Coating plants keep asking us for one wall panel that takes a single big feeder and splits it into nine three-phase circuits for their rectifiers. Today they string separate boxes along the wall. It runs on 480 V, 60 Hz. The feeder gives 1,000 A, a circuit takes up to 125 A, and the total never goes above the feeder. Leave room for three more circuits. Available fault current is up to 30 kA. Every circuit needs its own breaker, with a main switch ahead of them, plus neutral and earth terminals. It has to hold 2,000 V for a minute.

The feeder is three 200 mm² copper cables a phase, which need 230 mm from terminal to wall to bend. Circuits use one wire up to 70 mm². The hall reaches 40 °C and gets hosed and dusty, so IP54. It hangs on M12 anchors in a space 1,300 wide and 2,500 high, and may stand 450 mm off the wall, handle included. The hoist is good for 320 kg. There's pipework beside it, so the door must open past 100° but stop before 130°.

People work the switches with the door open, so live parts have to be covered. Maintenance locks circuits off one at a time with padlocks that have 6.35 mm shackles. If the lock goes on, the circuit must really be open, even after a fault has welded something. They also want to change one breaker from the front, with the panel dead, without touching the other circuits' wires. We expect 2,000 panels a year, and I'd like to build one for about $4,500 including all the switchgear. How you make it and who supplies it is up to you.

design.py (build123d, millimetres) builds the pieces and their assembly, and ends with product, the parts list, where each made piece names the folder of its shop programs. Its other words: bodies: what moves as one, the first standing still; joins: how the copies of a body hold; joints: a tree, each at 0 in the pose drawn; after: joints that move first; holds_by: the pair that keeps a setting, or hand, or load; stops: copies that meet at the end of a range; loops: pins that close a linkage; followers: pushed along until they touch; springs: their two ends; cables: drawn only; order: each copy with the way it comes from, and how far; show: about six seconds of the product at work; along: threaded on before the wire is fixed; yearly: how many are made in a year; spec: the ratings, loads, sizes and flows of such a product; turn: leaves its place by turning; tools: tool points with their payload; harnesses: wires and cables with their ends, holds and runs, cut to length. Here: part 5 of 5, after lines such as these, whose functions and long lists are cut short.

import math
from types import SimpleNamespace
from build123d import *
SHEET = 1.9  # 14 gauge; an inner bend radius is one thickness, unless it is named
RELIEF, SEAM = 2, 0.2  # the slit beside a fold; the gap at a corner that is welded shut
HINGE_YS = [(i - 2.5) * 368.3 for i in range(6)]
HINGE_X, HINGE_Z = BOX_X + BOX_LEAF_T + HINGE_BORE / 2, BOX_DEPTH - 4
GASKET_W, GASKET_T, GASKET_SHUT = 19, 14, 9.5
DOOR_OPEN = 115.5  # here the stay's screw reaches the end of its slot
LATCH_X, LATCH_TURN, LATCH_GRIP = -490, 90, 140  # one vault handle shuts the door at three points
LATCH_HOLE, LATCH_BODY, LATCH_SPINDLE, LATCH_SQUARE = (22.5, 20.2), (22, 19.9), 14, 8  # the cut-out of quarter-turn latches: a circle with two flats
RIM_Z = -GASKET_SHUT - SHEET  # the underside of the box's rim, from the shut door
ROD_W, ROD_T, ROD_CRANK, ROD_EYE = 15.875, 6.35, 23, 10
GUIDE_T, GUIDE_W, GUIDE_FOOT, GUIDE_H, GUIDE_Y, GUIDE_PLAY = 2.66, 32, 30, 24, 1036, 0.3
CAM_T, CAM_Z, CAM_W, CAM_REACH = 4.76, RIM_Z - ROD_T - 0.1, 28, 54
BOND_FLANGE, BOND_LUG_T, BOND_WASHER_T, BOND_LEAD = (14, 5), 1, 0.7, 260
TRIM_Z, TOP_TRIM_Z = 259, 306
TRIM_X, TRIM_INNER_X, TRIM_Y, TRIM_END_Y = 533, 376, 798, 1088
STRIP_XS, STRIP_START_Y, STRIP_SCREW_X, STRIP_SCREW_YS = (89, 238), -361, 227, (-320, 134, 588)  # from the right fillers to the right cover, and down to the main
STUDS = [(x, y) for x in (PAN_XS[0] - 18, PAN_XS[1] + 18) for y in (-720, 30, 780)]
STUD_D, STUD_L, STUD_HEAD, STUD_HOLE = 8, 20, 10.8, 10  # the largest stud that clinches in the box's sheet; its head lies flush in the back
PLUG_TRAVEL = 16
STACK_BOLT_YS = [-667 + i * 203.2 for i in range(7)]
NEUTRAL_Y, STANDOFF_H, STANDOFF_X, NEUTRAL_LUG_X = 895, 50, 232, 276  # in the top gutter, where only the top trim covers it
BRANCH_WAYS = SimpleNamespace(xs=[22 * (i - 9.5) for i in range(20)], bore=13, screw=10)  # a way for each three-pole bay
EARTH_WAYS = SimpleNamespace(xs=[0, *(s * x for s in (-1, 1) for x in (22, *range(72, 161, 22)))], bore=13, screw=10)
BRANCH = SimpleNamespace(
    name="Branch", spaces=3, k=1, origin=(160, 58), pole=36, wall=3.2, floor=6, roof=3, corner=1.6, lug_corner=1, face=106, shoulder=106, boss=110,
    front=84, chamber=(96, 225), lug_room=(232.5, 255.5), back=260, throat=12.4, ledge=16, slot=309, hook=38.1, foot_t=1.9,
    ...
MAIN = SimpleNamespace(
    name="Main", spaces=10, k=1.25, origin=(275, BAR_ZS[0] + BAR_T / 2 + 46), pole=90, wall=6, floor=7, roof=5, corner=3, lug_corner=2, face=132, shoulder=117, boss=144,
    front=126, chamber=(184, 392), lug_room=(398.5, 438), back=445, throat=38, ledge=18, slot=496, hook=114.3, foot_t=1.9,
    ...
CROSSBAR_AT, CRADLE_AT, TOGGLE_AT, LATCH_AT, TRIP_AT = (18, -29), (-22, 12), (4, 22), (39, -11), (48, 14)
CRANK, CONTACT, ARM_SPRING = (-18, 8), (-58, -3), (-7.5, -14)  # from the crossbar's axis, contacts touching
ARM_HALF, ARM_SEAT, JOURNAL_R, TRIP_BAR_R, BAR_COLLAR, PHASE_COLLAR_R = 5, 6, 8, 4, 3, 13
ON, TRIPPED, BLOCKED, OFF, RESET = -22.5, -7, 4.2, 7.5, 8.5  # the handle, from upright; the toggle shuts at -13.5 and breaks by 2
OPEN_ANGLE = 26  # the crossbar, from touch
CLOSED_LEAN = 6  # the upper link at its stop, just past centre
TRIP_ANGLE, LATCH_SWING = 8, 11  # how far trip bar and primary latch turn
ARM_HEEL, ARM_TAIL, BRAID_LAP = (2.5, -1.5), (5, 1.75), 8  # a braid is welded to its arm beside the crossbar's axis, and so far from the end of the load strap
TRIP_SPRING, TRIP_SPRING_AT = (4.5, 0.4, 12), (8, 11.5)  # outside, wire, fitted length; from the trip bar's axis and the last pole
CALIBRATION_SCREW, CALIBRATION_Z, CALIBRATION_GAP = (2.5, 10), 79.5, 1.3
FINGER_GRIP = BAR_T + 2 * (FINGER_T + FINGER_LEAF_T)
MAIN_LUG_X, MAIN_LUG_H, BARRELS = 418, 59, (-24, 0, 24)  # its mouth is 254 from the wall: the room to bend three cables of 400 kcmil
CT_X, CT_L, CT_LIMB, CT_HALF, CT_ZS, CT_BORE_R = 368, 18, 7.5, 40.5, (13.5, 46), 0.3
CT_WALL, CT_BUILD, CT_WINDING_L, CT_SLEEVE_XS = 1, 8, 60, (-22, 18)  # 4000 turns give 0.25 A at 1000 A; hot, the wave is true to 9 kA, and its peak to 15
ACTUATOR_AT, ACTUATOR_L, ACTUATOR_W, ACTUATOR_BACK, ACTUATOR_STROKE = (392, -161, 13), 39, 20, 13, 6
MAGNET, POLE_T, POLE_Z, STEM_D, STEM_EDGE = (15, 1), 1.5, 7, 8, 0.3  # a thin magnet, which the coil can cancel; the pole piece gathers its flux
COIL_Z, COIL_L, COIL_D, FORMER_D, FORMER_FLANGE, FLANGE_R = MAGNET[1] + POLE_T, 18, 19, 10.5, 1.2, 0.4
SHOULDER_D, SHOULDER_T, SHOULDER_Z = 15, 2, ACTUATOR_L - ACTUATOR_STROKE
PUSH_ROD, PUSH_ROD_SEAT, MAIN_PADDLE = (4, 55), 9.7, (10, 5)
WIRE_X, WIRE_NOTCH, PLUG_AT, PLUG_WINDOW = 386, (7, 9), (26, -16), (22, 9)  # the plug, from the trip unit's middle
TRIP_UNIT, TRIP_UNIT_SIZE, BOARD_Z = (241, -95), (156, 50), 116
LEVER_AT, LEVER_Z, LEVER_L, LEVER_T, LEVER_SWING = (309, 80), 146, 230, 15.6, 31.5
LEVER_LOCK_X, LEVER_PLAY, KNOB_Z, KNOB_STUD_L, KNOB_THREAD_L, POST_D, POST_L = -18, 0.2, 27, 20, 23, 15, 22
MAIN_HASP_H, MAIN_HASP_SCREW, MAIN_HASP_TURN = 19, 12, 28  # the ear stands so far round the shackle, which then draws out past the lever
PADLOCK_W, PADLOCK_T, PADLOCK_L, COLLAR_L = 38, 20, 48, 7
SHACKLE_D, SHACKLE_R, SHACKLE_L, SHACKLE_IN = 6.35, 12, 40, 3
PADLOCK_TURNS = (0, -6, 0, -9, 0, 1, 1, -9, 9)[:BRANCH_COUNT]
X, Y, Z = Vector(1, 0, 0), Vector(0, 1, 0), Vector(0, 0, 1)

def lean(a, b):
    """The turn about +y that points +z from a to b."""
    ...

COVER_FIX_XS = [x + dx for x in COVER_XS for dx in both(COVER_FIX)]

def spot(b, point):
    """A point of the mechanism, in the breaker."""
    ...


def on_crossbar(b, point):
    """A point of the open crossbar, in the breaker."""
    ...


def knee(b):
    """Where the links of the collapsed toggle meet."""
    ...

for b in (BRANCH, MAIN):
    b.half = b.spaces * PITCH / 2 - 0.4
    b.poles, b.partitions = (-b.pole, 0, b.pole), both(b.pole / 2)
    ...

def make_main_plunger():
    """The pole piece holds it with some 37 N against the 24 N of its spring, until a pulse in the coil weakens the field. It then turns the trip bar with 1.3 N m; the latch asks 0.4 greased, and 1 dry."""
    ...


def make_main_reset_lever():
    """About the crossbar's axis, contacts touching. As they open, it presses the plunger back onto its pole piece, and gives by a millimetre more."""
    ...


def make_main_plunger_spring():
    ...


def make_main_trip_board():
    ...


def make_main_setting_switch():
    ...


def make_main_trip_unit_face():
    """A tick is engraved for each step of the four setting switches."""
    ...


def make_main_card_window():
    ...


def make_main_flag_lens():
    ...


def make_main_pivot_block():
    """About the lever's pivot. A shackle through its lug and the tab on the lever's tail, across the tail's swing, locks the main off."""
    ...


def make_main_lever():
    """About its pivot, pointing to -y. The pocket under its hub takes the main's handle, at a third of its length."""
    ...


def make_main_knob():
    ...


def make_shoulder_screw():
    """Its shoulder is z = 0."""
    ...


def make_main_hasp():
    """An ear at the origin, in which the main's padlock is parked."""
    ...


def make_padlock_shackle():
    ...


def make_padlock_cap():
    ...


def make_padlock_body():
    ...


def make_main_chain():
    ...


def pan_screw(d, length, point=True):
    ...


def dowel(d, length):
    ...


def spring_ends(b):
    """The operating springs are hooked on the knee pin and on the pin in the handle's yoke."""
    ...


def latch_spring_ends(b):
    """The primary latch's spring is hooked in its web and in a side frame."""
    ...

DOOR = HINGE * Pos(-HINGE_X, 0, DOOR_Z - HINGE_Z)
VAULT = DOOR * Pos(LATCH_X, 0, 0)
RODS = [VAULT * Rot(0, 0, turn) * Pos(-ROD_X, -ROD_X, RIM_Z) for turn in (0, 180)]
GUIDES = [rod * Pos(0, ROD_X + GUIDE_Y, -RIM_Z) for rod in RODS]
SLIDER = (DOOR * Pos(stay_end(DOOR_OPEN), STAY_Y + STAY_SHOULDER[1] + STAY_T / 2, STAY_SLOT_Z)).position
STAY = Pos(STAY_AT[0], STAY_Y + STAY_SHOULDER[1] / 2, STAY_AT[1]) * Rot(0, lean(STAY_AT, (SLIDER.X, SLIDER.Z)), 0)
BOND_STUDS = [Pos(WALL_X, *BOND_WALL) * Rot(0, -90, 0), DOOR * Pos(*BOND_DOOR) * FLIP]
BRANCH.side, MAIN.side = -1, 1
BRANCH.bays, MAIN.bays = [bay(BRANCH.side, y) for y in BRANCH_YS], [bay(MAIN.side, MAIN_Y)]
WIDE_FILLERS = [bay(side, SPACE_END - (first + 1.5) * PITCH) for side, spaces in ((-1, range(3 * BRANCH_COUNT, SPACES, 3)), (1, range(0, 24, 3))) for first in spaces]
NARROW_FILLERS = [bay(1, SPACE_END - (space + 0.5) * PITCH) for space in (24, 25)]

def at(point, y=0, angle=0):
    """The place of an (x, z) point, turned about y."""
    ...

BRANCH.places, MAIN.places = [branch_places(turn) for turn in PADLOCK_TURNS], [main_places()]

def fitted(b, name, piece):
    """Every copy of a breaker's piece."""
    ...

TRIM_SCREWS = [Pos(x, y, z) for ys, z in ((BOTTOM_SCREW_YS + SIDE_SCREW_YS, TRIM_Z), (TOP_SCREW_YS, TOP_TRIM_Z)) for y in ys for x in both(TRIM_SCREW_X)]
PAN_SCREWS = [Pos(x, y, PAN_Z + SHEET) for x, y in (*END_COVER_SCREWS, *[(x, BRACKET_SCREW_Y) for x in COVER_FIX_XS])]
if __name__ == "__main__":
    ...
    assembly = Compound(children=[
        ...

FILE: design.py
        *fitted(MAIN, "plunger", make_main_plunger()),  # Main plunger
        *fitted(MAIN, "plunger spring", make_main_plunger_spring()),  # Main plunger spring
        *fitted(MAIN, "push rod", dowel(*PUSH_ROD)),  # Main push rod
        *fitted(MAIN, "reset lever", make_main_reset_lever()),  # Main reset lever
        *fitted(MAIN, "reset screw", pan_screw(2.9, 9.5)),  # Main reset screw
        *fitted(MAIN, "trip board", make_main_trip_board()),  # Main trip board
        *fitted(MAIN, "board screw", pan_screw(2.9, 9.5)),  # Main board screw
        *fitted(MAIN, "setting switch", make_main_setting_switch()),  # Main setting switch
        *fitted(MAIN, "trip unit face", make_main_trip_unit_face()),  # Main trip unit face
        *fitted(MAIN, "card window", make_main_card_window()),  # Main card window
        *fitted(MAIN, "plate screw", pan_screw(2.9, 9.5)),  # Main plate screw
        *fitted(MAIN, "flag lens", make_main_flag_lens()),  # Main flag lens
        *fitted(MAIN, "pivot block", make_main_pivot_block()),  # Main pivot block
        *fitted(MAIN, "block screw", pan_screw(4.2, 19)),  # Main block screw
        *fitted(MAIN, "lever", make_main_lever()),  # Main lever
        *fitted(MAIN, "lever screw", make_shoulder_screw()),  # Main lever screw
        *fitted(MAIN, "knob", make_main_knob()),  # Main knob
        *fitted(MAIN, "hasp", make_main_hasp()),  # Main hasp
        *fitted(MAIN, "hasp screw", pan_screw(2.9, 9.5)),  # Main hasp screw
        *fitted(MAIN, "padlock shackle", make_padlock_shackle()),  # Main padlock shackle
        *fitted(MAIN, "padlock cap", make_padlock_cap()),  # Main padlock cap
        *fitted(MAIN, "padlock body", make_padlock_body()),  # Main padlock body
        *fitted(MAIN, "chain", make_main_chain()),  # Main chain
    ])


# ---------------------------------------------------------------- the product
STEEL, MILD_STEEL, STRONG_STEEL, GALVANISED, COPPER = "steel DC01", "mild steel S235", "structural steel S355", "galvanised steel DX51D", "copper ETP"
GREY, BLACK, CREAM = "#9aa1a3 paint", "#141414 plastic", "#e2dcc4 plastic"


def made(material, finish, *names, **more):
    return {name: {"folder": name.lower().replace(" ", "_"), "material": material, "finish": finish, **more} for name in names}


def bought(what, *names, **more):
    return {name: {"bought": what, **more} for name in names}


def thread(d, pitch, z0, z1, male=False, x=0, y=0):
    return {"male": male, "d": d, "pitch": pitch, "from": [x, y, z0], "to": [x, y, z1]}


def breaker_pieces(b):
    its = lambda *names: [f"{b.name} {name}" for name in names]
    return {
        **made("BMC", "#2e2e30 plastic" if b is BRANCH else "#5c5c62 plastic", *its("base", "cover")),
        **made("BMC", "#2e2e30 plastic", *its("shroud")),
        **made("BMC", CREAM, *its("crossbar", "arc chute", "trip bar")),
        **made("BMC", BLACK, *its("handle")),
        **made("BMC", BLACK, *its("trip button"), folder="trip_button"),
        **made(GALVANISED, "zinc steel", *its("foot")),
        **made("copper CuCr1Zr", "silver", *its("jaw")),
        **made("stainless spring steel 301", "stainless steel", *its("jaw spring"), flexible=True),
        **made(COPPER, "silver", *its("line strap A", "line strap B", "line strap C")),
        **made("nickel silver" if b is BRANCH else COPPER, "silver", *its("load strap")),
        **made(COPPER, "copper", *its("contact arm")),
        **made("silver contact AgSnO2", "silver", *its("fixed contact", "moving contact")),
        **made("aluminium 6061-T6", "tin", *its("lug")),
        **made(STEEL, "zinc steel", *its("arc plate", "lower link", "upper link", "side frame")),
        **made(STRONG_STEEL, "zinc steel", *its("handle yoke")),
        **made(STEEL, "nickel", *its("primary latch", "latch")),
        **made("case-hardening steel 16MnCr5", "nickel", *its("cradle")),
        **made("bolt steel 23MnB4" if b is BRANCH else "steel C45", "steel", *its("knee pin")),
        **made(STRONG_STEEL, "blackened steel", *its("hasp")),
        **made("spring steel", "spring steel", *its("contact spring", "operating spring", "latch spring")),
        **made("spring steel", "spring steel", *its("trip spring"), folder="trip_spring"),
        **bought("TAPPING {}x{}".format(*b.screw), *its("cover screw")),
        **bought("TAPPING {}x{}".format(*b.shroud_screw), *its("shroud screw")),
        **bought("TAPPING 4.2x13", *its("foot screw")),
        **bought("TAPPING 4.8x13", *its("retaining screw")),
        **bought("ISO4026 M{}x{}".format(*b.lug_screw), *its("lug screw")),
        **(bought("RIVET {}x{}".format(*b.rivet), *its("toggle rivet")) if b is MAIN else
           bought("flat-head rivet DIN 7338, {} for a grip of {}".format(*b.rivet), *its("toggle rivet"), material="steel", finish="zinc steel", set=True)),
        **{f"{b.name} {name}": {"bought": "hardened dowel pin {} x {}".format(*size), "material": "bearing steel 100Cr6", "finish": "steel"}  # as ISO 8734, but ordered to length
           for name, size in b.pins.items() if name != "arm pin"},
        **bought("hardened pin with one knurled end, {} x {}".format(*b.pins["arm pin"]), *its("arm pin"), material="bearing steel 100Cr6", finish="steel"),
        **bought("safety padlock 38", *its("padlock shackle"), material="steel", finish="chrome", grams=30),
        **bought("safety padlock 38", *its("padlock cap"), material="PA6", finish="#8a1c3c plastic", grams=5),
        **bought("safety padlock 38", *its("padlock body"), material="PA6", finish="#1487e6 plastic", grams=60),
        **bought(f"key chain with ring, {130 if b is BRANCH else 210} long", *its("chain"), material="steel", finish="zinc steel"),
    }


pieces = {
    **made(STEEL, GREY, "Box", "Top wall", "Bottom wall", "Mounting flange", "Left rail", "Right rail", "Top rail", "Drip hood", "Box leaf", "Door leaf", "Door", "Door stiffener",
           "Directory holder", "Rod guide", "Bottom trim", "Top trim", "Left trim", "Right trim", "Centre cover", "Right cover", "Strip plate", "End cover", "Pan"),
    **made(GALVANISED, "zinc steel", "Pan bracket", "Rear clamp", "Front clamp"),
    **made(STRONG_STEEL, "zinc steel", "Latch cam"),
    **made(MILD_STEEL, "zinc steel", "Latch rod", "Door stay"),
    **made(MILD_STEEL, GREY, "Latch keeper", "Stay bracket", "Stay rail"),
    **made("cold-heading steel C10C", "zinc steel", "Hinge pin", set=True),
    **made("foam", "black rubber", "Side gasket", "End gasket", tube=GASKET_T),
    **made("foam", "black rubber", "Hood seal"),
    **made(COPPER, "tin", "Bus bar"),
    **made("aluminium 6061-T6", "tin", "Earth bar", "Neutral bar"),
    **made("aluminium 6061-T6", "tin", "Neutral lug", folder="main_lug"),
    **made("SMC", "#7a1a1e plastic", "Outer insulator", "Phase insulator", "Front insulator"),
    **made("filament-wound GRP", CREAM, "Bolt sleeve"),
    **made("polyester film", "white plastic", "Front sheet", "Main off flag"),
    **made("PC V0", "#6e0f16 plastic", "End barrier"),
    **made("PC V0", "#38383a plastic", "Wide filler", "Narrow filler"),
    **bought("flush-head self-clinching stud M8 x 20", "Pan stud", material="steel", finish="zinc steel", threads=[thread(STUD_D, 1.25, 2, STUD_L, True)]),
    **bought("standoff insulator 1000 V, M8 x 50", "Standoff", material="BMC", finish="#7a1a1e plastic", threads=[thread(8, 1.25, 0, 16), thread(8, 1.25, STANDOFF_H, STANDOFF_H - 16)]),
    **bought("quarter-turn vault handle, IP65", "Latch housing", material="zinc", finish="chrome", threads=[thread(22, 1.5, 0, RIM_Z + 1, True)]),
    **bought("quarter-turn vault handle, IP65", "Latch handle", material="steel", finish="chrome", threads=[thread(6, 1, CAM_Z - CAM_T + SEAM, CAM_Z - CAM_T + 14)]),
    **bought("wide washer ISO 7093 M6", "Cam washer", material="steel", finish="zinc steel"),
    **bought("shoulder screw DIN 923 M6 x 5, with locking patch", "Rod screw", material="steel", finish="zinc steel", threads=[thread(6, 1, 0, -9, True)]),
    **bought("shoulder screw DIN 923 M6 x 3, with locking patch", "Stay screw", material="steel", finish="zinc steel", threads=[thread(6, 1, 0, -9, True)]),
    **bought("lock nut M22x1.5", "Latch nut", material="steel", finish="zinc steel", threads=[thread(22, 1.5, 0, 5)]),
    **bought("earthing weld stud with flange, M6x12", "Bond stud", material="stainless steel 304", finish="stainless steel", threads=[thread(6, 1, BOND_FLANGE[1], BOND_FLANGE[1] + 12, True)]),
    **bought("serrated lock washer DIN 6798 M6", "Earth lock washer", material="spring steel", finish="zinc steel"),
    **bought("ISO4032 M6", "Bond nut", "Stay nut"),
    **bought("ISO7045 M5x10", "Cover screw", "Strip screw"),
    **bought("ISO7045 M6x12", "Trim screw", "Cam screw"),
    **bought("TAPPING 6.3x13", "Hood screw"),
    **bought("TAPPING 4.8x13", "Filler screw", "Pan screw"),
    **bought("TAPPING 4.8x19", "Main line screw", "Main load screw"),
    **bought("TAPPING 4.2x19", "Main block screw"),
    **bought("TAPPING 3.5x13", "Main handle screw"),
    **bought("TAPPING 2.9x9.5", "Branch hasp screw", "Main board screw", "Main plate screw", "Main actuator screw", "Main reset screw", "Main hasp screw"),
    **bought("ISO4017 M8x140", "Stack bolt"),
    **bought("ISO4017 M8x50", "Neutral bolt", "Neutral lug bolt"),
    **bought("ISO4017 M8x40", "Earth bolt"),
    **bought("ISO4017 M8x20", "Main lug bolt"),
    **bought("ISO4017 M8x16", "Standoff bolt"),
    **bought("ISO4032 M8", "Stack nut", "Earth nut", "Stud nut"),
    **bought("conical washer DIN 6796 M8", "Stack washer", "Earth washer", "Stud washer", "Main lug washer", "Neutral lug washer", material="spring steel", finish="zinc steel"),
    **bought("ISO4026 M16x20", "Neutral screw"),
    **bought("ISO4026 M10x20", "Small neutral screw", "Earth screw"),
    **bought("RIVET 5x3.4", "Barrier rivet"),
    **bought(f"RIVET 6x{FINGER_GRIP:g}", "Main jaw rivet"),
    **breaker_pieces(BRANCH),
    **made("bimetal strip steel", "steel", "Branch bimetal"),
    **bought("ISO4026 M{}x{}".format(*CALIBRATION_SCREW), "Branch calibration screw"),
    **made(STEEL, "nickel", "Branch magnet yoke"),
    **made(STEEL, "zinc steel", "Branch armature"),
    **breaker_pieces(MAIN),
    **made(COPPER, "copper", "Main arcing arm"),
    **made("tungsten-copper contact", "copper", "Main arcing contact", "Main fixed arcing contact"),
    **made(STEEL, "nickel", "Main arc runner"),
    **made("vulcanised fibre", "#8a4a3a plastic", "Main transformer barrier", "Main duct lid", "Cover liner"),
    **made("grain-oriented electrical steel", "steel", "Main transformer core", "Main transformer yoke"),
    **made("copper winding", "copper", "Main transformer winding", "Main actuator coil"),
    **made(STEEL, "zinc steel", "Main actuator frame"),
    **made("stainless spring steel 301", "stainless steel", "Main reset lever"),
    **made("PBT-GF30 V0", CREAM, "Main coil former", "Main transformer bobbin"),
    **made("filament-wound GRP", CREAM, "Main transformer sleeve"),
    **bought("ISO2338 {}x{}".format(*PUSH_ROD), "Main push rod"),
    **made("free-cutting steel 11SMnPb30", "nickel", "Main plunger", "Main pole piece"),
    **made("spring steel", "spring steel", "Main plunger spring"),
    **bought("disc magnet {} x {}, NdFeB N42SH".format(*MAGNET), "Main actuator magnet", material="magnet NdFeB", finish="nickel"),  # this grade keeps its strength in the warm case while the plunger is off
    **made("FR4", "green plastic", "Main trip board"),
    **made("PC V0", "#bdb8ac plastic", "Main trip unit face"),
    **made("PC V0", "clear", "Main card window"),
    **made("PC V0", "#3f9a3c plastic", "Main flag lens"),
    **made("BMC", BLACK, "Main lever"),
    **made("zinc", "#141414 paint", "Main pivot block"),
    **bought("rotary code switch, 10 steps", "Main setting switch", material="PA6", finish="#8c8a80 plastic", grams=1),
    **bought("shoulder screw ISO 7379 10 x 16", "Main lever screw", material="steel", finish="blackened steel", threads=[thread(8, 1.25, 0, -13, True)]),
    **bought("ball knob 40 with stud M10", "Main knob", material="bakelite", finish=BLACK, threads=[thread(10, 1.5, 0, -KNOB_STUD_L, True)]),
}


def every(name, count):
    return [f"{name}-{i + 1}" for i in range(count)]


def put(names, way=Z, travel=60, **more):
    return {"put": [names] if isinstance(names, str) else list(names), "from": tuple(way), "travel": travel, **more}


def group(name, *steps):
    return {"group": name, "steps": [{"put": steps[0]["put"]}, *steps[1:]]}

def breaker(b, i):
    """The bodies, joins, joints, springs and order of one breaker."""
    tag = "main" if b is MAIN else f"branch {i + 1}"
    place, out, axis = b.bays[i], X * b.side, Y * b.side
    tilted, upright = ((place * Rot(0, angle, 0)).z_axis.direction for angle in (OPEN_ANGLE, OFF))

    def all_of(*names):
        return [f"{b.name} {name}-{i * len(b.places[i][name]) + j + 1}" for name in names for j in range(len(b.places[i][name]))]

    def one(name, j=0):
        return all_of(name)[j]

    def of_pole(name, j):
        names = all_of(name)
        return names[j * len(names) // 3:(j + 1) * len(names) // 3]

    def point(xz, y=0):
        return tuple((place * at(xz, y)).position)

    def body(name):
        return name if name == "frame" else f"{tag} {name}"

    def hinge(name, on, xz, limits=None, y=0, **more):
        return {"name": body(name), "type": "hinge", "on": body(on), "moves": body(name), "at": point(xz, y), "axis": tuple(axis), **({"range": limits} if limits else {}), **more}

    def stop(name, angle, *pair):
        return {"joint": body(name), "at": angle, "between": list(pair)}

    def pairs(first, second, how):
        many, few = all_of(first), all_of(*second) if isinstance(second, tuple) else all_of(second)
        return [[name, few[j * len(few) // len(many)], how] for j, name in enumerate(many)]

    def sides(name, travel=20):
        return [put(copy, axis * s, travel) for copy, s in zip(all_of(name), (-1, 1))]

    def slide(name, xyz, way, stroke, **more):
        return {"name": body(name), "type": "slide", "on": "frame", "moves": body(name), "at": tuple((place * Pos(*xyz)).position), "axis": tuple(way), "range": [0, stroke], **more}

    def spring(copy, y, first, second):
        return {"copy": copy, **{end: [body(name), point(xz, y)] for end, (name, xz) in (("from", first), ("to", second))}}

    def three(name):
        return [f"@{tag} {name} {j + 1}" for j in range(3)]

    line_straps = tuple(f"line strap {phase}" for phase in "ABC")
    toggle, crank = spot(b, TOGGLE_AT), on_crossbar(b, CRANK)
    closed = round(CLOSED_LEAN - lean(knee(b), toggle), 1)
    thrown = {body("handle"): ON - OFF} if b is BRANCH else {body("lever"): -LEVER_SWING}
    switched_on = {**thrown, body("toggle"): closed}
    bodies = {
        body("handle"): all_of("handle", "handle yoke", "spring pin", "reset pin"),
        body("cradle"): all_of("cradle", "toggle rivet"),
        body("toggle"): all_of("upper link", "knee pin"),
        body("link"): all_of("lower link"),
        body("crossbar"): all_of("crossbar", "arm pin", "contact spring"),
        body("arms"): all_of("contact arm", "moving contact"),
        body("primary latch"): all_of("primary latch"),
        body("trip bar"): all_of("trip bar", "latch", *["armature"] * (b is BRANCH)),
        body("button"): all_of("trip button"),
    }
    joints = [
        hinge("handle", "frame", b.pivot, [ON - OFF, 0]),
        slide("button", b.button, -Z, b.button_stroke, holds_by=all_of("trip button", "trip bar")),
        hinge("trip bar", "frame", spot(b, TRIP_AT), [-TRIP_ANGLE, 0]),
        hinge("primary latch", "frame", spot(b, LATCH_AT), [0, LATCH_SWING]),
        hinge("cradle", "frame", spot(b, CRADLE_AT), [-b.lift, 0], after={**switched_on, body("button"): b.button_stroke}),
        hinge("toggle", "cradle", toggle, [0, closed], after={**thrown, body("cradle"): 0}),
        hinge("crossbar", "frame", spot(b, CROSSBAR_AT)),
        hinge("link", "crossbar", crank),
        hinge("arms", "crossbar", crank, [0, b.blow_open]),
    ]
    loops = [{"between": [body("toggle"), body("link")], "at": point(knee(b)), "axis": tuple(axis)}]
    followers = [
        {"joint": body("arms"), "between": [one("moving contact"), one("fixed contact")], "toward": -1},
        {"joint": body("primary latch"), "between": [one("primary latch"), one("cradle")], "toward": -1},
        {"joint": body("trip bar"), "between": all_of("trip bar", "trip button", *["push rod"] * (b is MAIN)), "toward": 1},
    ]
    stops = [
        stop("handle", 0, one("reset pin"), one("cradle")),
        stop("handle", ON - OFF, one("handle"), one("cover")),
        stop("button", 0, one("trip button"), one("cover")),
        stop("button", b.button_stroke, one("trip button"), one("base")),
        stop("cradle", -b.lift, one("cradle"), one("frame pin")),
        stop("toggle", 0, one("knee pin"), one("cradle")),
        stop("toggle", closed, one("knee pin"), one("cradle")),
        stop("arms", 0, one("contact arm"), one("crossbar")),
    ]
    (low, high), (hook, anchor), (x, y, z) = spring_ends(b), latch_spring_ends(b), b.trip_spring
    seat, under_arm = on_crossbar(b, ARM_SPRING), on_crossbar(b, (ARM_SPRING[0], ARM_SEAT))
    arms = [(pole + dy, "arcing arms" if dy in b.arcing else "arms") for pole in b.poles for dy in b.blades]
    springs = [
        spring(one("trip spring"), y, ("trip bar", (x, z)), ("frame", (x, z + TRIP_SPRING[2]))),
        {"copy": one("latch spring"), "from": [body("primary latch"), point((hook.X, hook.Z), hook.Y)], "to": ["frame", point((anchor.X, anchor.Z), anchor.Y)]},
        *[spring(copy, y, ("toggle", low), ("handle", high)) for copy, y in zip(all_of("operating spring"), b.spring_ys)],
        *[spring(copy, y, ("crossbar", seat), (name, under_arm)) for copy, (y, name) in zip(all_of("contact spring"), arms)],
    ]
    tail, weld = on_crossbar(b, ARM_TAIL), (b.load_x + BRAID_LAP, b.strap_z + b.strap[1])
    heading = lambda turn: tuple((place * Rot(0, lean(tail, weld) + turn, 0)).z_axis.direction)  # a braid runs straight at half stroke
    braids = [{"d": b.braid, "finish": "copper", "through": [[body(name), point(tail, y), heading(OPEN_ANGLE / 2)], ["frame", point(weld, y), heading(0)]]} for y, name in arms]
    tips = pairs("moving contact", "contact arm", "solder") + (pairs("arcing contact", "arcing arm", "solder") if b.arcing else [])
    joins = [
        *pairs("fixed contact", line_straps, "solder"), *tips,
        *pairs("arm pin", "crossbar", "press"), *pairs("upper link", "knee pin", "press"), *pairs("yoke pin", "side frame", "press"),
        *pairs("toggle rivet", "cradle", "stake"),  # it is set loosely over both upper links, and is free to turn in the cradle too
        *[[pin, frame, "press"] for pin in all_of("cradle pin", "latch pin", "frame pin") for frame in all_of("side frame")],
        *pairs("spring pin", "handle yoke", "press"), *pairs("reset pin", "handle yoke", "press"), *pairs("trip bar", "latch", "overmould"),
        *pairs("padlock shackle", "hasp", "linked"), *pairs("chain", "padlock shackle", "linked"),
    ]
    order = [group(f"{tag} arm {j + 1}", put(arm), put(tip, -tilted)) for j, (tip, arm, _) in enumerate(tips)]
    for j, strap in enumerate(line_straps):
        pole = lambda name: of_pole(name, j)
        if b is BRANCH:
            line = [put(pole("jaw"), -out), put(pole("jaw spring"), -out), {"put": [f"@{tag} chute {j + 1}"], "path": [tuple(out * -15.5), (0, 0, 120)]}]
            load = [put(pole("magnet yoke"), out), put(pole("bimetal"), -out), put(pole("lug"), out)]
        else:
            line = [put(pole("fixed arcing contact")), put(pole("arc runner")), *[put(copy, way) for name in ("jaw", "jaw spring") for copy, way in zip(pole(name), (Z, -Z))], put(pole("jaw rivet"))]
            load = [put(f"@{tag} transformer {j + 1}", out, 130), put(pole("lug")), put(pole("lug washer"), -Z), put(pole("lug bolt"), -Z)]
            order.append(group(f"{tag} transformer {j + 1}", put(pole("transformer bobbin")), {"put": pole("transformer winding"), "in_place": "wound"}, put(pole("transformer yoke"), axis, 80),
                               put(pole("transformer core"), -Z), put(pole("transformer sleeve"), -out), put(pole("transformer barrier"), -out)))
        order += [
            group(f"{tag} chute {j + 1}", put(pole("arc chute")), put(pole("arc plate"), out, 70)),
            group(f"{tag} line {j + 1}", put(one(strap)), put(pole("fixed contact")), *line),
            group(f"{tag} pole {j + 1}", put(pole("load strap")), *load, put(pole("lug screw"))),
        ]
    if b is BRANCH:
        joins += [*pairs("jaw", line_straps, "solder"), *pairs("jaw spring", "jaw", "snap"), *pairs("calibration screw", "bimetal", "glue"),  # the screw is sealed once it is set
                  *pairs("bimetal", "load strap", "solder"), *pairs("magnet yoke", "load strap", "solder"), *[[one("trip bar"), armature, "overmould"] for armature in all_of("armature")]]
        joins += pairs("handle", "handle yoke", "press")  # a push fit: the cover, close over the skirt, keeps it on
        lower, reset, grip, face = [], [], [], []
        upper = [put(f"@{tag} release", Z, 90), {"put": all_of("calibration screw"), "path": [tuple(out * 9), (0, 0, 60)]},
                 put(all_of("trip spring", "trip button")), put(one("handle"), upright), put(one("cover"), Z, 140)]
    else:
        x, y, z = ACTUATOR_AT
        bodies |= {body("lever"): all_of("lever", "knob"), body("actuator"): all_of("plunger", "push rod"), body("arcing arms"): all_of("arcing arm", "arcing contact")}
        bodies[body("handle")] += all_of("handle screw", "off flag")
        bodies[body("crossbar")] += all_of("reset lever", "reset screw")
        joints = [slide("actuator", (x, y, z + COIL_L), Z, ACTUATOR_STROKE, after={**switched_on, body("cradle"): 0}),
                  hinge("lever", "frame", (LEVER_AT[0], LEVER_Z), [-LEVER_SWING, 0], y=LEVER_AT[1], axis=tuple(Z)),
                  *joints, hinge("arcing arms", "crossbar", crank, [0, b.blow_open])]
        followers += [{"joint": body("handle"), "between": [one("handle"), one("lever")], "pushed": True},
                      {"joint": body("arcing arms"), "between": [one("arcing contact"), one("fixed arcing contact")], "toward": -1}]
        stops += [stop("arcing arms", 0, one("arcing arm"), one("crossbar")),
                  stop("actuator", 0, one("plunger"), one("pole piece")), stop("actuator", ACTUATOR_STROKE, one("plunger"), one("actuator frame"))]
        springs.append(spring(one("plunger spring"), y, ("frame", (x, z + COIL_Z + COIL_L)), ("actuator", (x, z + SHOULDER_Z - SHOULDER_T))))
        joins += [*pairs("jaw rivet", line_straps, "stake"), *pairs("arc runner", line_straps, "solder"), *pairs("fixed arcing contact", line_straps, "solder"),
                  *pairs("off flag", "handle", "glue"), *pairs("duct lid", "cover", "glue"),
                  *pairs("transformer winding", "transformer bobbin", "glue"), *pairs("transformer bobbin", "transformer yoke", "glue"), *pairs("transformer yoke", "transformer core", "glue"),
                  *pairs("transformer sleeve", "transformer core", "glue"), *pairs("transformer barrier", "transformer sleeve", "glue"),
                  *pairs("actuator coil", "coil former", "glue"), *pairs("pole piece", "coil former", "glue"), *pairs("actuator magnet", "pole piece", "glue"), *pairs("actuator magnet", "actuator frame", "glue"),
                  *pairs("push rod", "plunger", "press"), *pairs("setting switch", "trip board", "solder"), *pairs("flag lens", "cover", "glue"),
                  *pairs("lever screw", "pivot block", "glue"), *pairs("knob", "lever", "glue")]  # thread locker
        order += [group(f"{tag} plunger", put(one("plunger")), put(one("push rod"))),
                  group(f"{tag} actuator", put(one("coil former")), put(one("actuator coil"), -Z), put(one("pole piece"), -Z), put(one("actuator magnet"), -Z), put(one("plunger spring")), put(f"@{tag} plunger"),
                        put(one("actuator frame"), out)),
                  group(f"{tag} board", put(one("trip board")), put(all_of("setting switch"))),
                  group(f"{tag} cover", put(one("cover")), put(one("duct lid"), -Z))]
        lower = [put(all_of("line screw"), Z, 120), put(three("chute"), Z, 120), put(f"@{tag} actuator", Z, 120), put(all_of("actuator screw"), Z, 120)]
        upper = [put(all_of("load screw"), Z, 120), {"put": [f"@{tag} release"], "path": [(0, 0, 9), tuple(out * 26), (0, 0, 90)]},
                 put(all_of("trip spring", "trip button")), put(f"@{tag} cover", Z, 140)]
        grip = [put(one("handle"), upright), put(all_of("handle screw"), -upright, 90), put(all_of("off flag"))]
        reset = [put(all_of(name), tilted) for name in ("reset lever", "reset screw")]
        face = [put(f"@{tag} board"), *[put(all_of(name)) for name in ("board screw", "trip unit face", "card window", "plate screw", "flag lens", "pivot block", "block screw", "lever", "lever screw", "knob")]]
    order += [
        group(f"{tag} links", put(one("cradle")), *sides("upper link"), put(one("toggle rivet"), axis), put(one("knee pin"), axis), *sides("lower link", 40)),
        group(f"{tag} yoke", put(one("handle yoke")), *grip, put(all_of("spring pin", "reset pin"), axis, 90)),
        group(f"{tag} mechanism", put(one("crossbar")), *reset, put(all_of("contact spring"), tilted), put([f"@{tag} arm {j + 1}" for j in range(len(tips))], tilted), put(f"@{tag} links", tilted, 90),
              put(one("arm pin", 1), axis, 2.2 * b.pole), put(one("arm pin", 2), axis, b.pole), put(one("arm pin"), -axis, b.pole),
              put(all_of("side frame"), -out, 120), *map(put, all_of("operating spring")), put(f"@{tag} yoke", Z, 90),
              *[{"put": [copy], "path": [tuple(axis * s * (b.pins["yoke pin"][1] + 1)), (0, 0, 90)]} for copy, s in zip(all_of("yoke pin"), (-1, 1))],
              put(one("primary latch"), out), put(all_of("cradle pin", "latch pin", "frame pin"), axis, 2.2 * b.pole), put(one("latch spring"))),
        group(f"{tag} release", put(one("trip bar")), put(one("latch"), -out), *[put(all_of("armature"), -Z) for _ in range(b is BRANCH)]),
        group(tag, put(one("base")), put(three("line"), Z, 120), *lower,
              put([f"@{tag} mechanism", *three("pole")], Z, 120),  # the poles hang on their arms by the braids
              *upper, put(all_of("cover screw"), Z, 70), put(one("shroud"), -out, 100), put(all_of("shroud screw"), -out, 110), put(one("foot"), out), put(all_of("foot screw")),
              put(one("hasp")), put(all_of("hasp screw")), *face),
    ]
    plugging = [{"put": [f"@{tag}"], "path": [tuple(out * PLUG_TRAVEL), (0, 0, 200)]}, put(all_of("retaining screw"))]
    padlock = place * b.places[i]["padlock shackle"][0]
    hanging, turn = -padlock.y_axis.direction, -90 - PADLOCK_TURNS[i] if b is BRANCH else 90 + MAIN_HASP_TURN
    locking = [
        {"put": all_of("padlock shackle"), "turn": {"at": tuple((padlock * Pos(0, -SHACKLE_R)).position), "axis": tuple(padlock.z_axis.direction), "angle": turn},
         "path": [tuple((padlock * Rot(0, 0, turn)).y_axis.direction * 44), (0, 0, 120)]},
        {"put": all_of("chain"), "in_place": "opened"},
        {"put": all_of("padlock cap"), "path": [tuple(hanging * (COLLAR_L + SHACKLE_IN + 0.5)), tuple(padlock.z_axis.direction * 120)]},
        {"put": all_of("padlock body"), "path": [tuple(hanging * (SHACKLE_IN + 0.5)), tuple(padlock.z_axis.direction * 120)]},
    ]
    return SimpleNamespace(bodies=bodies, joins=joins, joints=joints, loops=loops, followers=followers, stops=stops, springs=springs, braids=braids,
                           order=order, plugging=plugging, locking=locking, tag=tag, closed=closed)


breakers = [breaker(b, i) for b in (BRANCH, MAIN) for i in range(len(b.bays))]
*branches, main = breakers


def of_breakers(what):
    return [item for unit in breakers for item in getattr(unit, what)]


def bond_end(number, out):
    seat = BOND_STUDS[number - 1] * Pos(0, 0, BOND_FLANGE[1])
    return {"on": f"Bond stud-{number}", "by": "ring M6", "at": tuple(seat.position), "out": tuple(out), "row": tuple(seat.z_axis.direction)}


def trip_unit_harness():
    """The leads of the three transformers and of the actuator, to one plug under the board. Silicone holds them in the partitions' notches, and seals these."""
    b, (x, y, z) = MAIN, ACTUATOR_AT
    point = lambda *xyz: tuple((b.bays[0] * Pos(*xyz)).position)
    glued = lambda where, along: {"by": "glue", "on": "Main base-1", "at": where, "along": tuple(along)}
    notch_z, wall_y, plug_x = b.split - WIRE_NOTCH[1] + 2.2, b.bearings[0] - b.wall / 2 - 2.4, TRIP_UNIT[0] + PLUG_AT[0]
    ends = {f"ct {phase}": {"on": f"Main transformer winding-{j + 1}", "by": "lead", "at": point(WIRE_X - 8, pole - 8, CT_ZS[1] + CT_LIMB + CT_WALL + CT_BUILD), "out": tuple(Z), "row": tuple(X), "pitch": 2.5}
            for j, (phase, pole) in enumerate(zip("ABC", b.poles))}
    ends["coil"] = {"on": "Main actuator coil-1", "by": "lead", "at": point(x - COIL_D / 2, y, z + COIL_Z + COIL_L / 2), "out": tuple(-X), "row": tuple(Z), "pitch": 2.5}
    ends["board"] = {"board": "Main trip board-1", "ref": "J1"}
    holds = {f"notch {phase}": glued(point(WIRE_X, partition, notch_z), -Y) for phase, partition in zip("ABC", b.bearings)}
    holds |= {name: glued(point(along, wall_y, notch_z - 10), -X) for name, along in (("wall", WIRE_X - 68), ("duct", plug_x + 10))}
    pairs = [("ct A", "CTA1", "CTA2", "brown"), ("ct B", "CTB1", "CTB2", "orange"), ("ct C", "CTC1", "CTC2", "yellow"), ("coil", "+24V", "COIL", "red")]
    return {"name": "Trip unit harness", "after": "@main release", "ends": ends, "holds": holds,
            "runs": [["ct C", 50, "notch C", 95, "notch B", 95, "notch A", 85, "wall", 45, "duct", 130, point(plug_x - 25, y, notch_z + 10), point(plug_x, b.bearings[0], b.split + 6), "board"],
                     ["ct B", 50, "notch B"], ["ct A", 50, "notch A"], ["coil", 100, point(x - 22, wall_y - 3, z + 25), "wall"]],
            "wires": [[net, f"{end}.{pin}", f"board.{2 * j + pin}", f"AWG26 PTFE {shade}", 0.25]
                      for j, (end, *nets, colour) in enumerate(pairs) for pin, net, shade in zip((1, 2), nets, (colour, "white"))]}


DOOR_OUT = DOOR.z_axis.direction
HINGES, BOLTS = len(HINGE_YS), len(STACK_BOLT_YS)
DOOR_FITTINGS = ["Door stiffener-1", "Directory holder-1", "Stay rail-1", "Bond stud-2", *every("Rod guide", 2), *every("Door leaf", HINGES)]

product = {  # it lies on its back, as it is shipped; in service it hangs upright on a wall by its two flanges
    "name": "Plug-on power distribution panelboard",
    "yearly": 2000,
    "pieces": pieces,
    "bodies": {
        "frame": ["Box-1"],
        "door": ["Door-1", *DOOR_FITTINGS, "Earth lock washer-2", "Bond nut-2", "Latch housing-1", "Latch nut-1", *every("Side gasket", 2), *every("End gasket", 2)],
        "stay": ["Door stay-1", "Stay screw-2", "Stay nut-2"],
        "latch": ["Latch handle-1", "Latch cam-1", "Cam washer-1", "Cam screw-1"],
        **{f"rod {i}": [f"Latch rod-{i}", f"Rod screw-{i}"] for i in (1, 2)},
        **{name: names for unit in breakers for name, names in unit.bodies.items()},
    },
    "joins": [  # the end walls are seam welded, the earth studs stud welded, the rest spot welded
        *[[name, "Box-1", "weld"] for name in ("Top wall-1", "Bottom wall-1", "Left rail-1", "Right rail-1", "Latch keeper-1", *every("Top rail", 2), *every("Box leaf", HINGES))],
        *[[name, "Box-1", "press"] for name in every("Pan stud", len(STUDS))],
        ["Mounting flange-1", "Top wall-1", "weld"], ["Mounting flange-2", "Bottom wall-1", "weld"], ["Stay bracket-1", "Bottom wall-1", "weld"],
        ["Bond stud-1", "Box-1", "weld"], ["Hood seal-1", "Top wall-1", "glue"], ["Cover liner-1", "Centre cover-1", "glue"],
        *[[name, "Door-1", "weld"] for name in DOOR_FITTINGS],
        *[[name, "Door-1", "glue"] for name in (*every("Side gasket", 2), *every("End gasket", 2))],
        *[[pin, leaf, "stake"] for pin, leaf in zip(every("Hinge pin", HINGES), every("Box leaf", HINGES))],
        *[[name, "End cover-1", "stake"] for name in every("Barrier rivet", 2)],
        ["Cam screw-1", "Latch handle-1", "glue"],  # thread locker
        *of_breakers("joins"),
    ],
    "joints": [
        {"name": "door", "type": "hinge", "on": "frame", "moves": "door", "at": (HINGE_X, 0, HINGE_Z), "axis": (0, 1, 0), "range": [-DOOR_OPEN, 0], "holds_by": "hand"},
        {"name": "stay", "type": "hinge", "on": "frame", "moves": "stay", "at": tuple(STAY.position), "axis": (0, 1, 0)},
        {"name": "latch", "type": "hinge", "on": "door", "moves": "latch", "at": tuple(VAULT.position), "axis": tuple(DOOR_OUT), "range": [-LATCH_TURN, 0]},
        *[{"name": f"rod {i}", "type": "hinge", "on": "latch", "moves": f"rod {i}", "at": tuple(rod.position - DOOR_OUT * (ROD_T + CAM_T / 2)), "axis": tuple(DOOR_OUT)} for i, rod in enumerate(RODS, 1)],
        *of_breakers("joints"),
    ],
    "stops": [{"joint": "door", "at": 0, "between": ["Stay rail-1", "Stay screw-2"]}, *of_breakers("stops")],
    "loops": [
        {"between": ["door", "stay"], "type": "slot", "at": tuple(SLIDER), "axis": (0, 1, 0), "along": tuple(DOOR.x_axis.direction)},
        *[{"between": [f"rod {i}", "door"], "type": "slot", "at": tuple(guide.position + DOOR_OUT * (RIM_Z - ROD_T / 2)), "axis": tuple(DOOR_OUT), "along": (0, 1, 0)} for i, guide in enumerate(GUIDES, 1)],
        *of_breakers("loops"),
    ],
    "followers": of_breakers("followers"),
    "springs": of_breakers("springs"),
    # Supply: 480 V, three phases, 60 Hz, 1000 A, by the installer's cables to the main's lugs. The main feeds the bus backward through its jaws.
    # It is no service equipment: earth faults are cleared by the feeder's own protection, upstream.
    # Each branch takes up to 125 A from the bus to its lugs. Nothing is driven.
    # Trip unit: three current transformers, 0.25 A each, feed the main's board at J1.1 to J1.6; its 24 V store pulses the actuator's coil (1250 turns, 32 ohm) with 0.35 to 0.5 A from J1.7 and J1.8.
    "cables": of_breakers("braids"),
    "harnesses": [
        {"name": "Door earth lead", "after": "Hinge pin-1",  # it runs along the hinge, so that the door's swing twists it more than it bends it
         "ends": {"box": bond_end(1, Y), "door": bond_end(2, -Y)},
         "runs": [["box", BOND_LEAD, "door"]],
         "wires": [["PE", "box.1", "door.1", "10 mm2 green-yellow flex"]]},
        trip_unit_harness(),
    ],
    "order": [  # the screws of lugs and terminal bars are only run in: the installer tightens them on the wires
        {"put": ["Box-1"]},
        put(every("Pan stud", len(STUDS)), -Z),
        put(["Left rail-1", "Top rail-1", "Latch keeper-1"], X), put(["Right rail-1", "Top rail-2", "Bond stud-1"], -X), put(every("Box leaf", HINGES), X),
        put("Top wall-1", Y), put("Bottom wall-1", -Y), put("Mounting flange-1", Y), put("Mounting flange-2", -Y), put("Stay bracket-1", Y),
        put("Hood seal-1", Y), put("Drip hood-1", Y), put("Hood screw-1", -X), put("Hood screw-2", X),
        put("Earth bar-1", Y), put(every("Earth screw", len(EARTH_WAYS.xs)), Y), put(every("Earth bolt", 2), Y), put(every("Earth washer", 2), -Y), put(every("Earth nut", 2), -Y),
        *of_breakers("order"),
        group("neutral", put("Neutral bar-1"), put("Neutral lug-1"), put(every("Neutral lug washer", 2), -Z), put(every("Neutral lug bolt", 2), -Z),
              put(every("Neutral screw", len(BARRELS))), put(every("Small neutral screw", len(BRANCH_WAYS.xs)))),
        group("end cover", put("End cover-1"), put("End barrier-1", -Z, 200), put(every("Barrier rivet", 2))),
        group("interior", put("Pan-1"), put("Rear clamp-1", -Z), put(every("Stack washer", BOLTS), -Z), put(every("Stack bolt", BOLTS), -Z, 150), put(every("Bolt sleeve", BOLTS), Z, 150),
              *[put(name, Z, 150) for name in ("Outer insulator-1", "Bus bar-1", "Phase insulator-1", "Bus bar-2", "Phase insulator-2", "Bus bar-3", "Front insulator-1", "Front sheet-1", "Front clamp-1")],
              put(every("Stack washer", 2 * BOLTS)[BOLTS:]), put(every("Stack nut", BOLTS)),
              put(every("Standoff", 2)), put(every("Standoff bolt", 2), -Z), put("@neutral"), put(every("Neutral bolt", 2)),
              put("@end cover", Z, 200), put(every("Pan bracket", 2), -Y), put(every("Pan screw", len(PAN_SCREWS))),
              *of_breakers("plugging")),
        {"put": ["@interior"], "path": [(0, 0, 25), (10, 0, 0), (0, 0, 400)]}, put(every("Stud washer", len(STUDS))), put(every("Stud nut", len(STUDS))),
        put([*every("Wide filler", len(WIDE_FILLERS)), *every("Narrow filler", len(NARROW_FILLERS))], Z, 350), put(every("Filler screw", len(WIDE_FILLERS + NARROW_FILLERS))),
        group("centre cover", put("Centre cover-1"), put("Cover liner-1", -Z)),
        {"put": ["@centre cover", "Right cover-1"], "path": [(0, -12, 0), (0, 0, 250)]}, put(every("Cover screw", len(COVER_FIX_XS))),
        put("Strip plate-1", Z, 250), put(every("Strip screw", len(STRIP_SCREW_YS))),
        *of_breakers("locking"),
        {"put": ["Bottom trim-1"], "turn": {"at": (0, -TRIM_END_Y, TRIM_Z - SHEET), "axis": (1, 0, 0), "angle": 13}, "path": [(0, 40, 0), (0, 0, 150)]},
        put(["Left trim-1", "Right trim-1"], Z, 220),
        {"put": ["Top trim-1"], "path": [(0, -21, 0), (0, 0, 150)]},
        put(every("Trim screw", len(TRIM_SCREWS)), Z, 100),
        group("door", put("Door-1"), put(DOOR_FITTINGS, -DOOR_OUT), put(every("Side gasket", 2), -DOOR_OUT), put(every("End gasket", 2), -DOOR_OUT),
              put(["Latch housing-1", "Latch handle-1"], DOOR_OUT), put("Latch nut-1", -DOOR_OUT),
              *[{"put": [f"Latch rod-{i}"], "path": [tuple(rod.y_axis.direction * -GUIDE_FOOT), tuple(DOOR_OUT * -60)]} for i, rod in enumerate(RODS, 1)],
              *[put(names, -DOOR_OUT) for names in ("Latch cam-1", "Cam washer-1", "Cam screw-1", every("Rod screw", 2))]),
        put("@door", X, 100), put(every("Hinge pin", HINGES), Y, 100),
        put("Door stay-1"), put(every("Stay screw", 2), Y, 20), {"put": ["Stay nut-1"], "path": [(0, -8, 0), (0, 0, -30), (0, 60, 0), (0, 0, 100)]}, put("Stay nut-2", -Y, 10),
        *[put(f"{name}-{i}", way) for i, way in ((1, -X), (2, -DOOR_OUT)) for name in ("Earth lock washer", "Bond nut")],
    ],
    "show": [
        {"move": {"main lever": -LEVER_SWING}, "seconds": 0.8},
        {"move": {"main toggle": main.closed, "main cradle": 0}, "seconds": 0.2},  # the springs have crossed centre, and the contacts snap shut
        {"move": {f"{unit.tag} handle": ON - OFF for unit in branches}, "seconds": 0.7},
        {"move": {f"{unit.tag} {joint}": angle for unit in branches for joint, angle in (("toggle", unit.closed), ("cradle", 0))}, "seconds": 0.2},
        {"move": {"branch 1 button": BRANCH.button_stroke}, "seconds": 0.3},  # a trip: the cradle flies up, the contacts open, and the handle falls to the middle
        {"move": {"branch 1 cradle": -BRANCH.lift, "branch 1 toggle": branches[0].closed}, "seconds": 0.1},
        {"move": {"branch 1 cradle": -BRANCH.lift, "branch 1 toggle": branches[0].closed, "branch 1 handle": TRIPPED - OFF}, "seconds": 0.3},
        {"move": {"door": -DOOR_OPEN}, "seconds": 1.4},
        {"move": {"latch": -LATCH_TURN}, "seconds": 0.4},
        {"move": {"latch": 0}, "seconds": 0.4},
        {"move": {"door": 0}, "seconds": 1.4},
    ],
    "spec": {
        "volts": 480, "amps": 1000, "hz": 60, "ka": 35, "watts_lost": 720, "cooling": "AN", "ip": "IP54",
        "mates": [
            ["Door-1", "quarter-turn cut-out {} x {}".format(*LATCH_HOLE), tuple((VAULT * Pos(0, 0, SHEET)).position), tuple(DOOR_OUT)],
            *[[f"Bond stud-{i}", "stud M6", tuple((stud * Pos(0, 0, BOND_FLANGE[1])).position), tuple(stud.z_axis.direction)] for i, stud in enumerate(BOND_STUDS, 1)],
        ],
        "swap": {"pull": [-1, 0, 0], "grip": "Branch foot-1", "release": "Branch retaining screw-1", "live": False, "tools": True},
        "grams": 273000,
    },
}
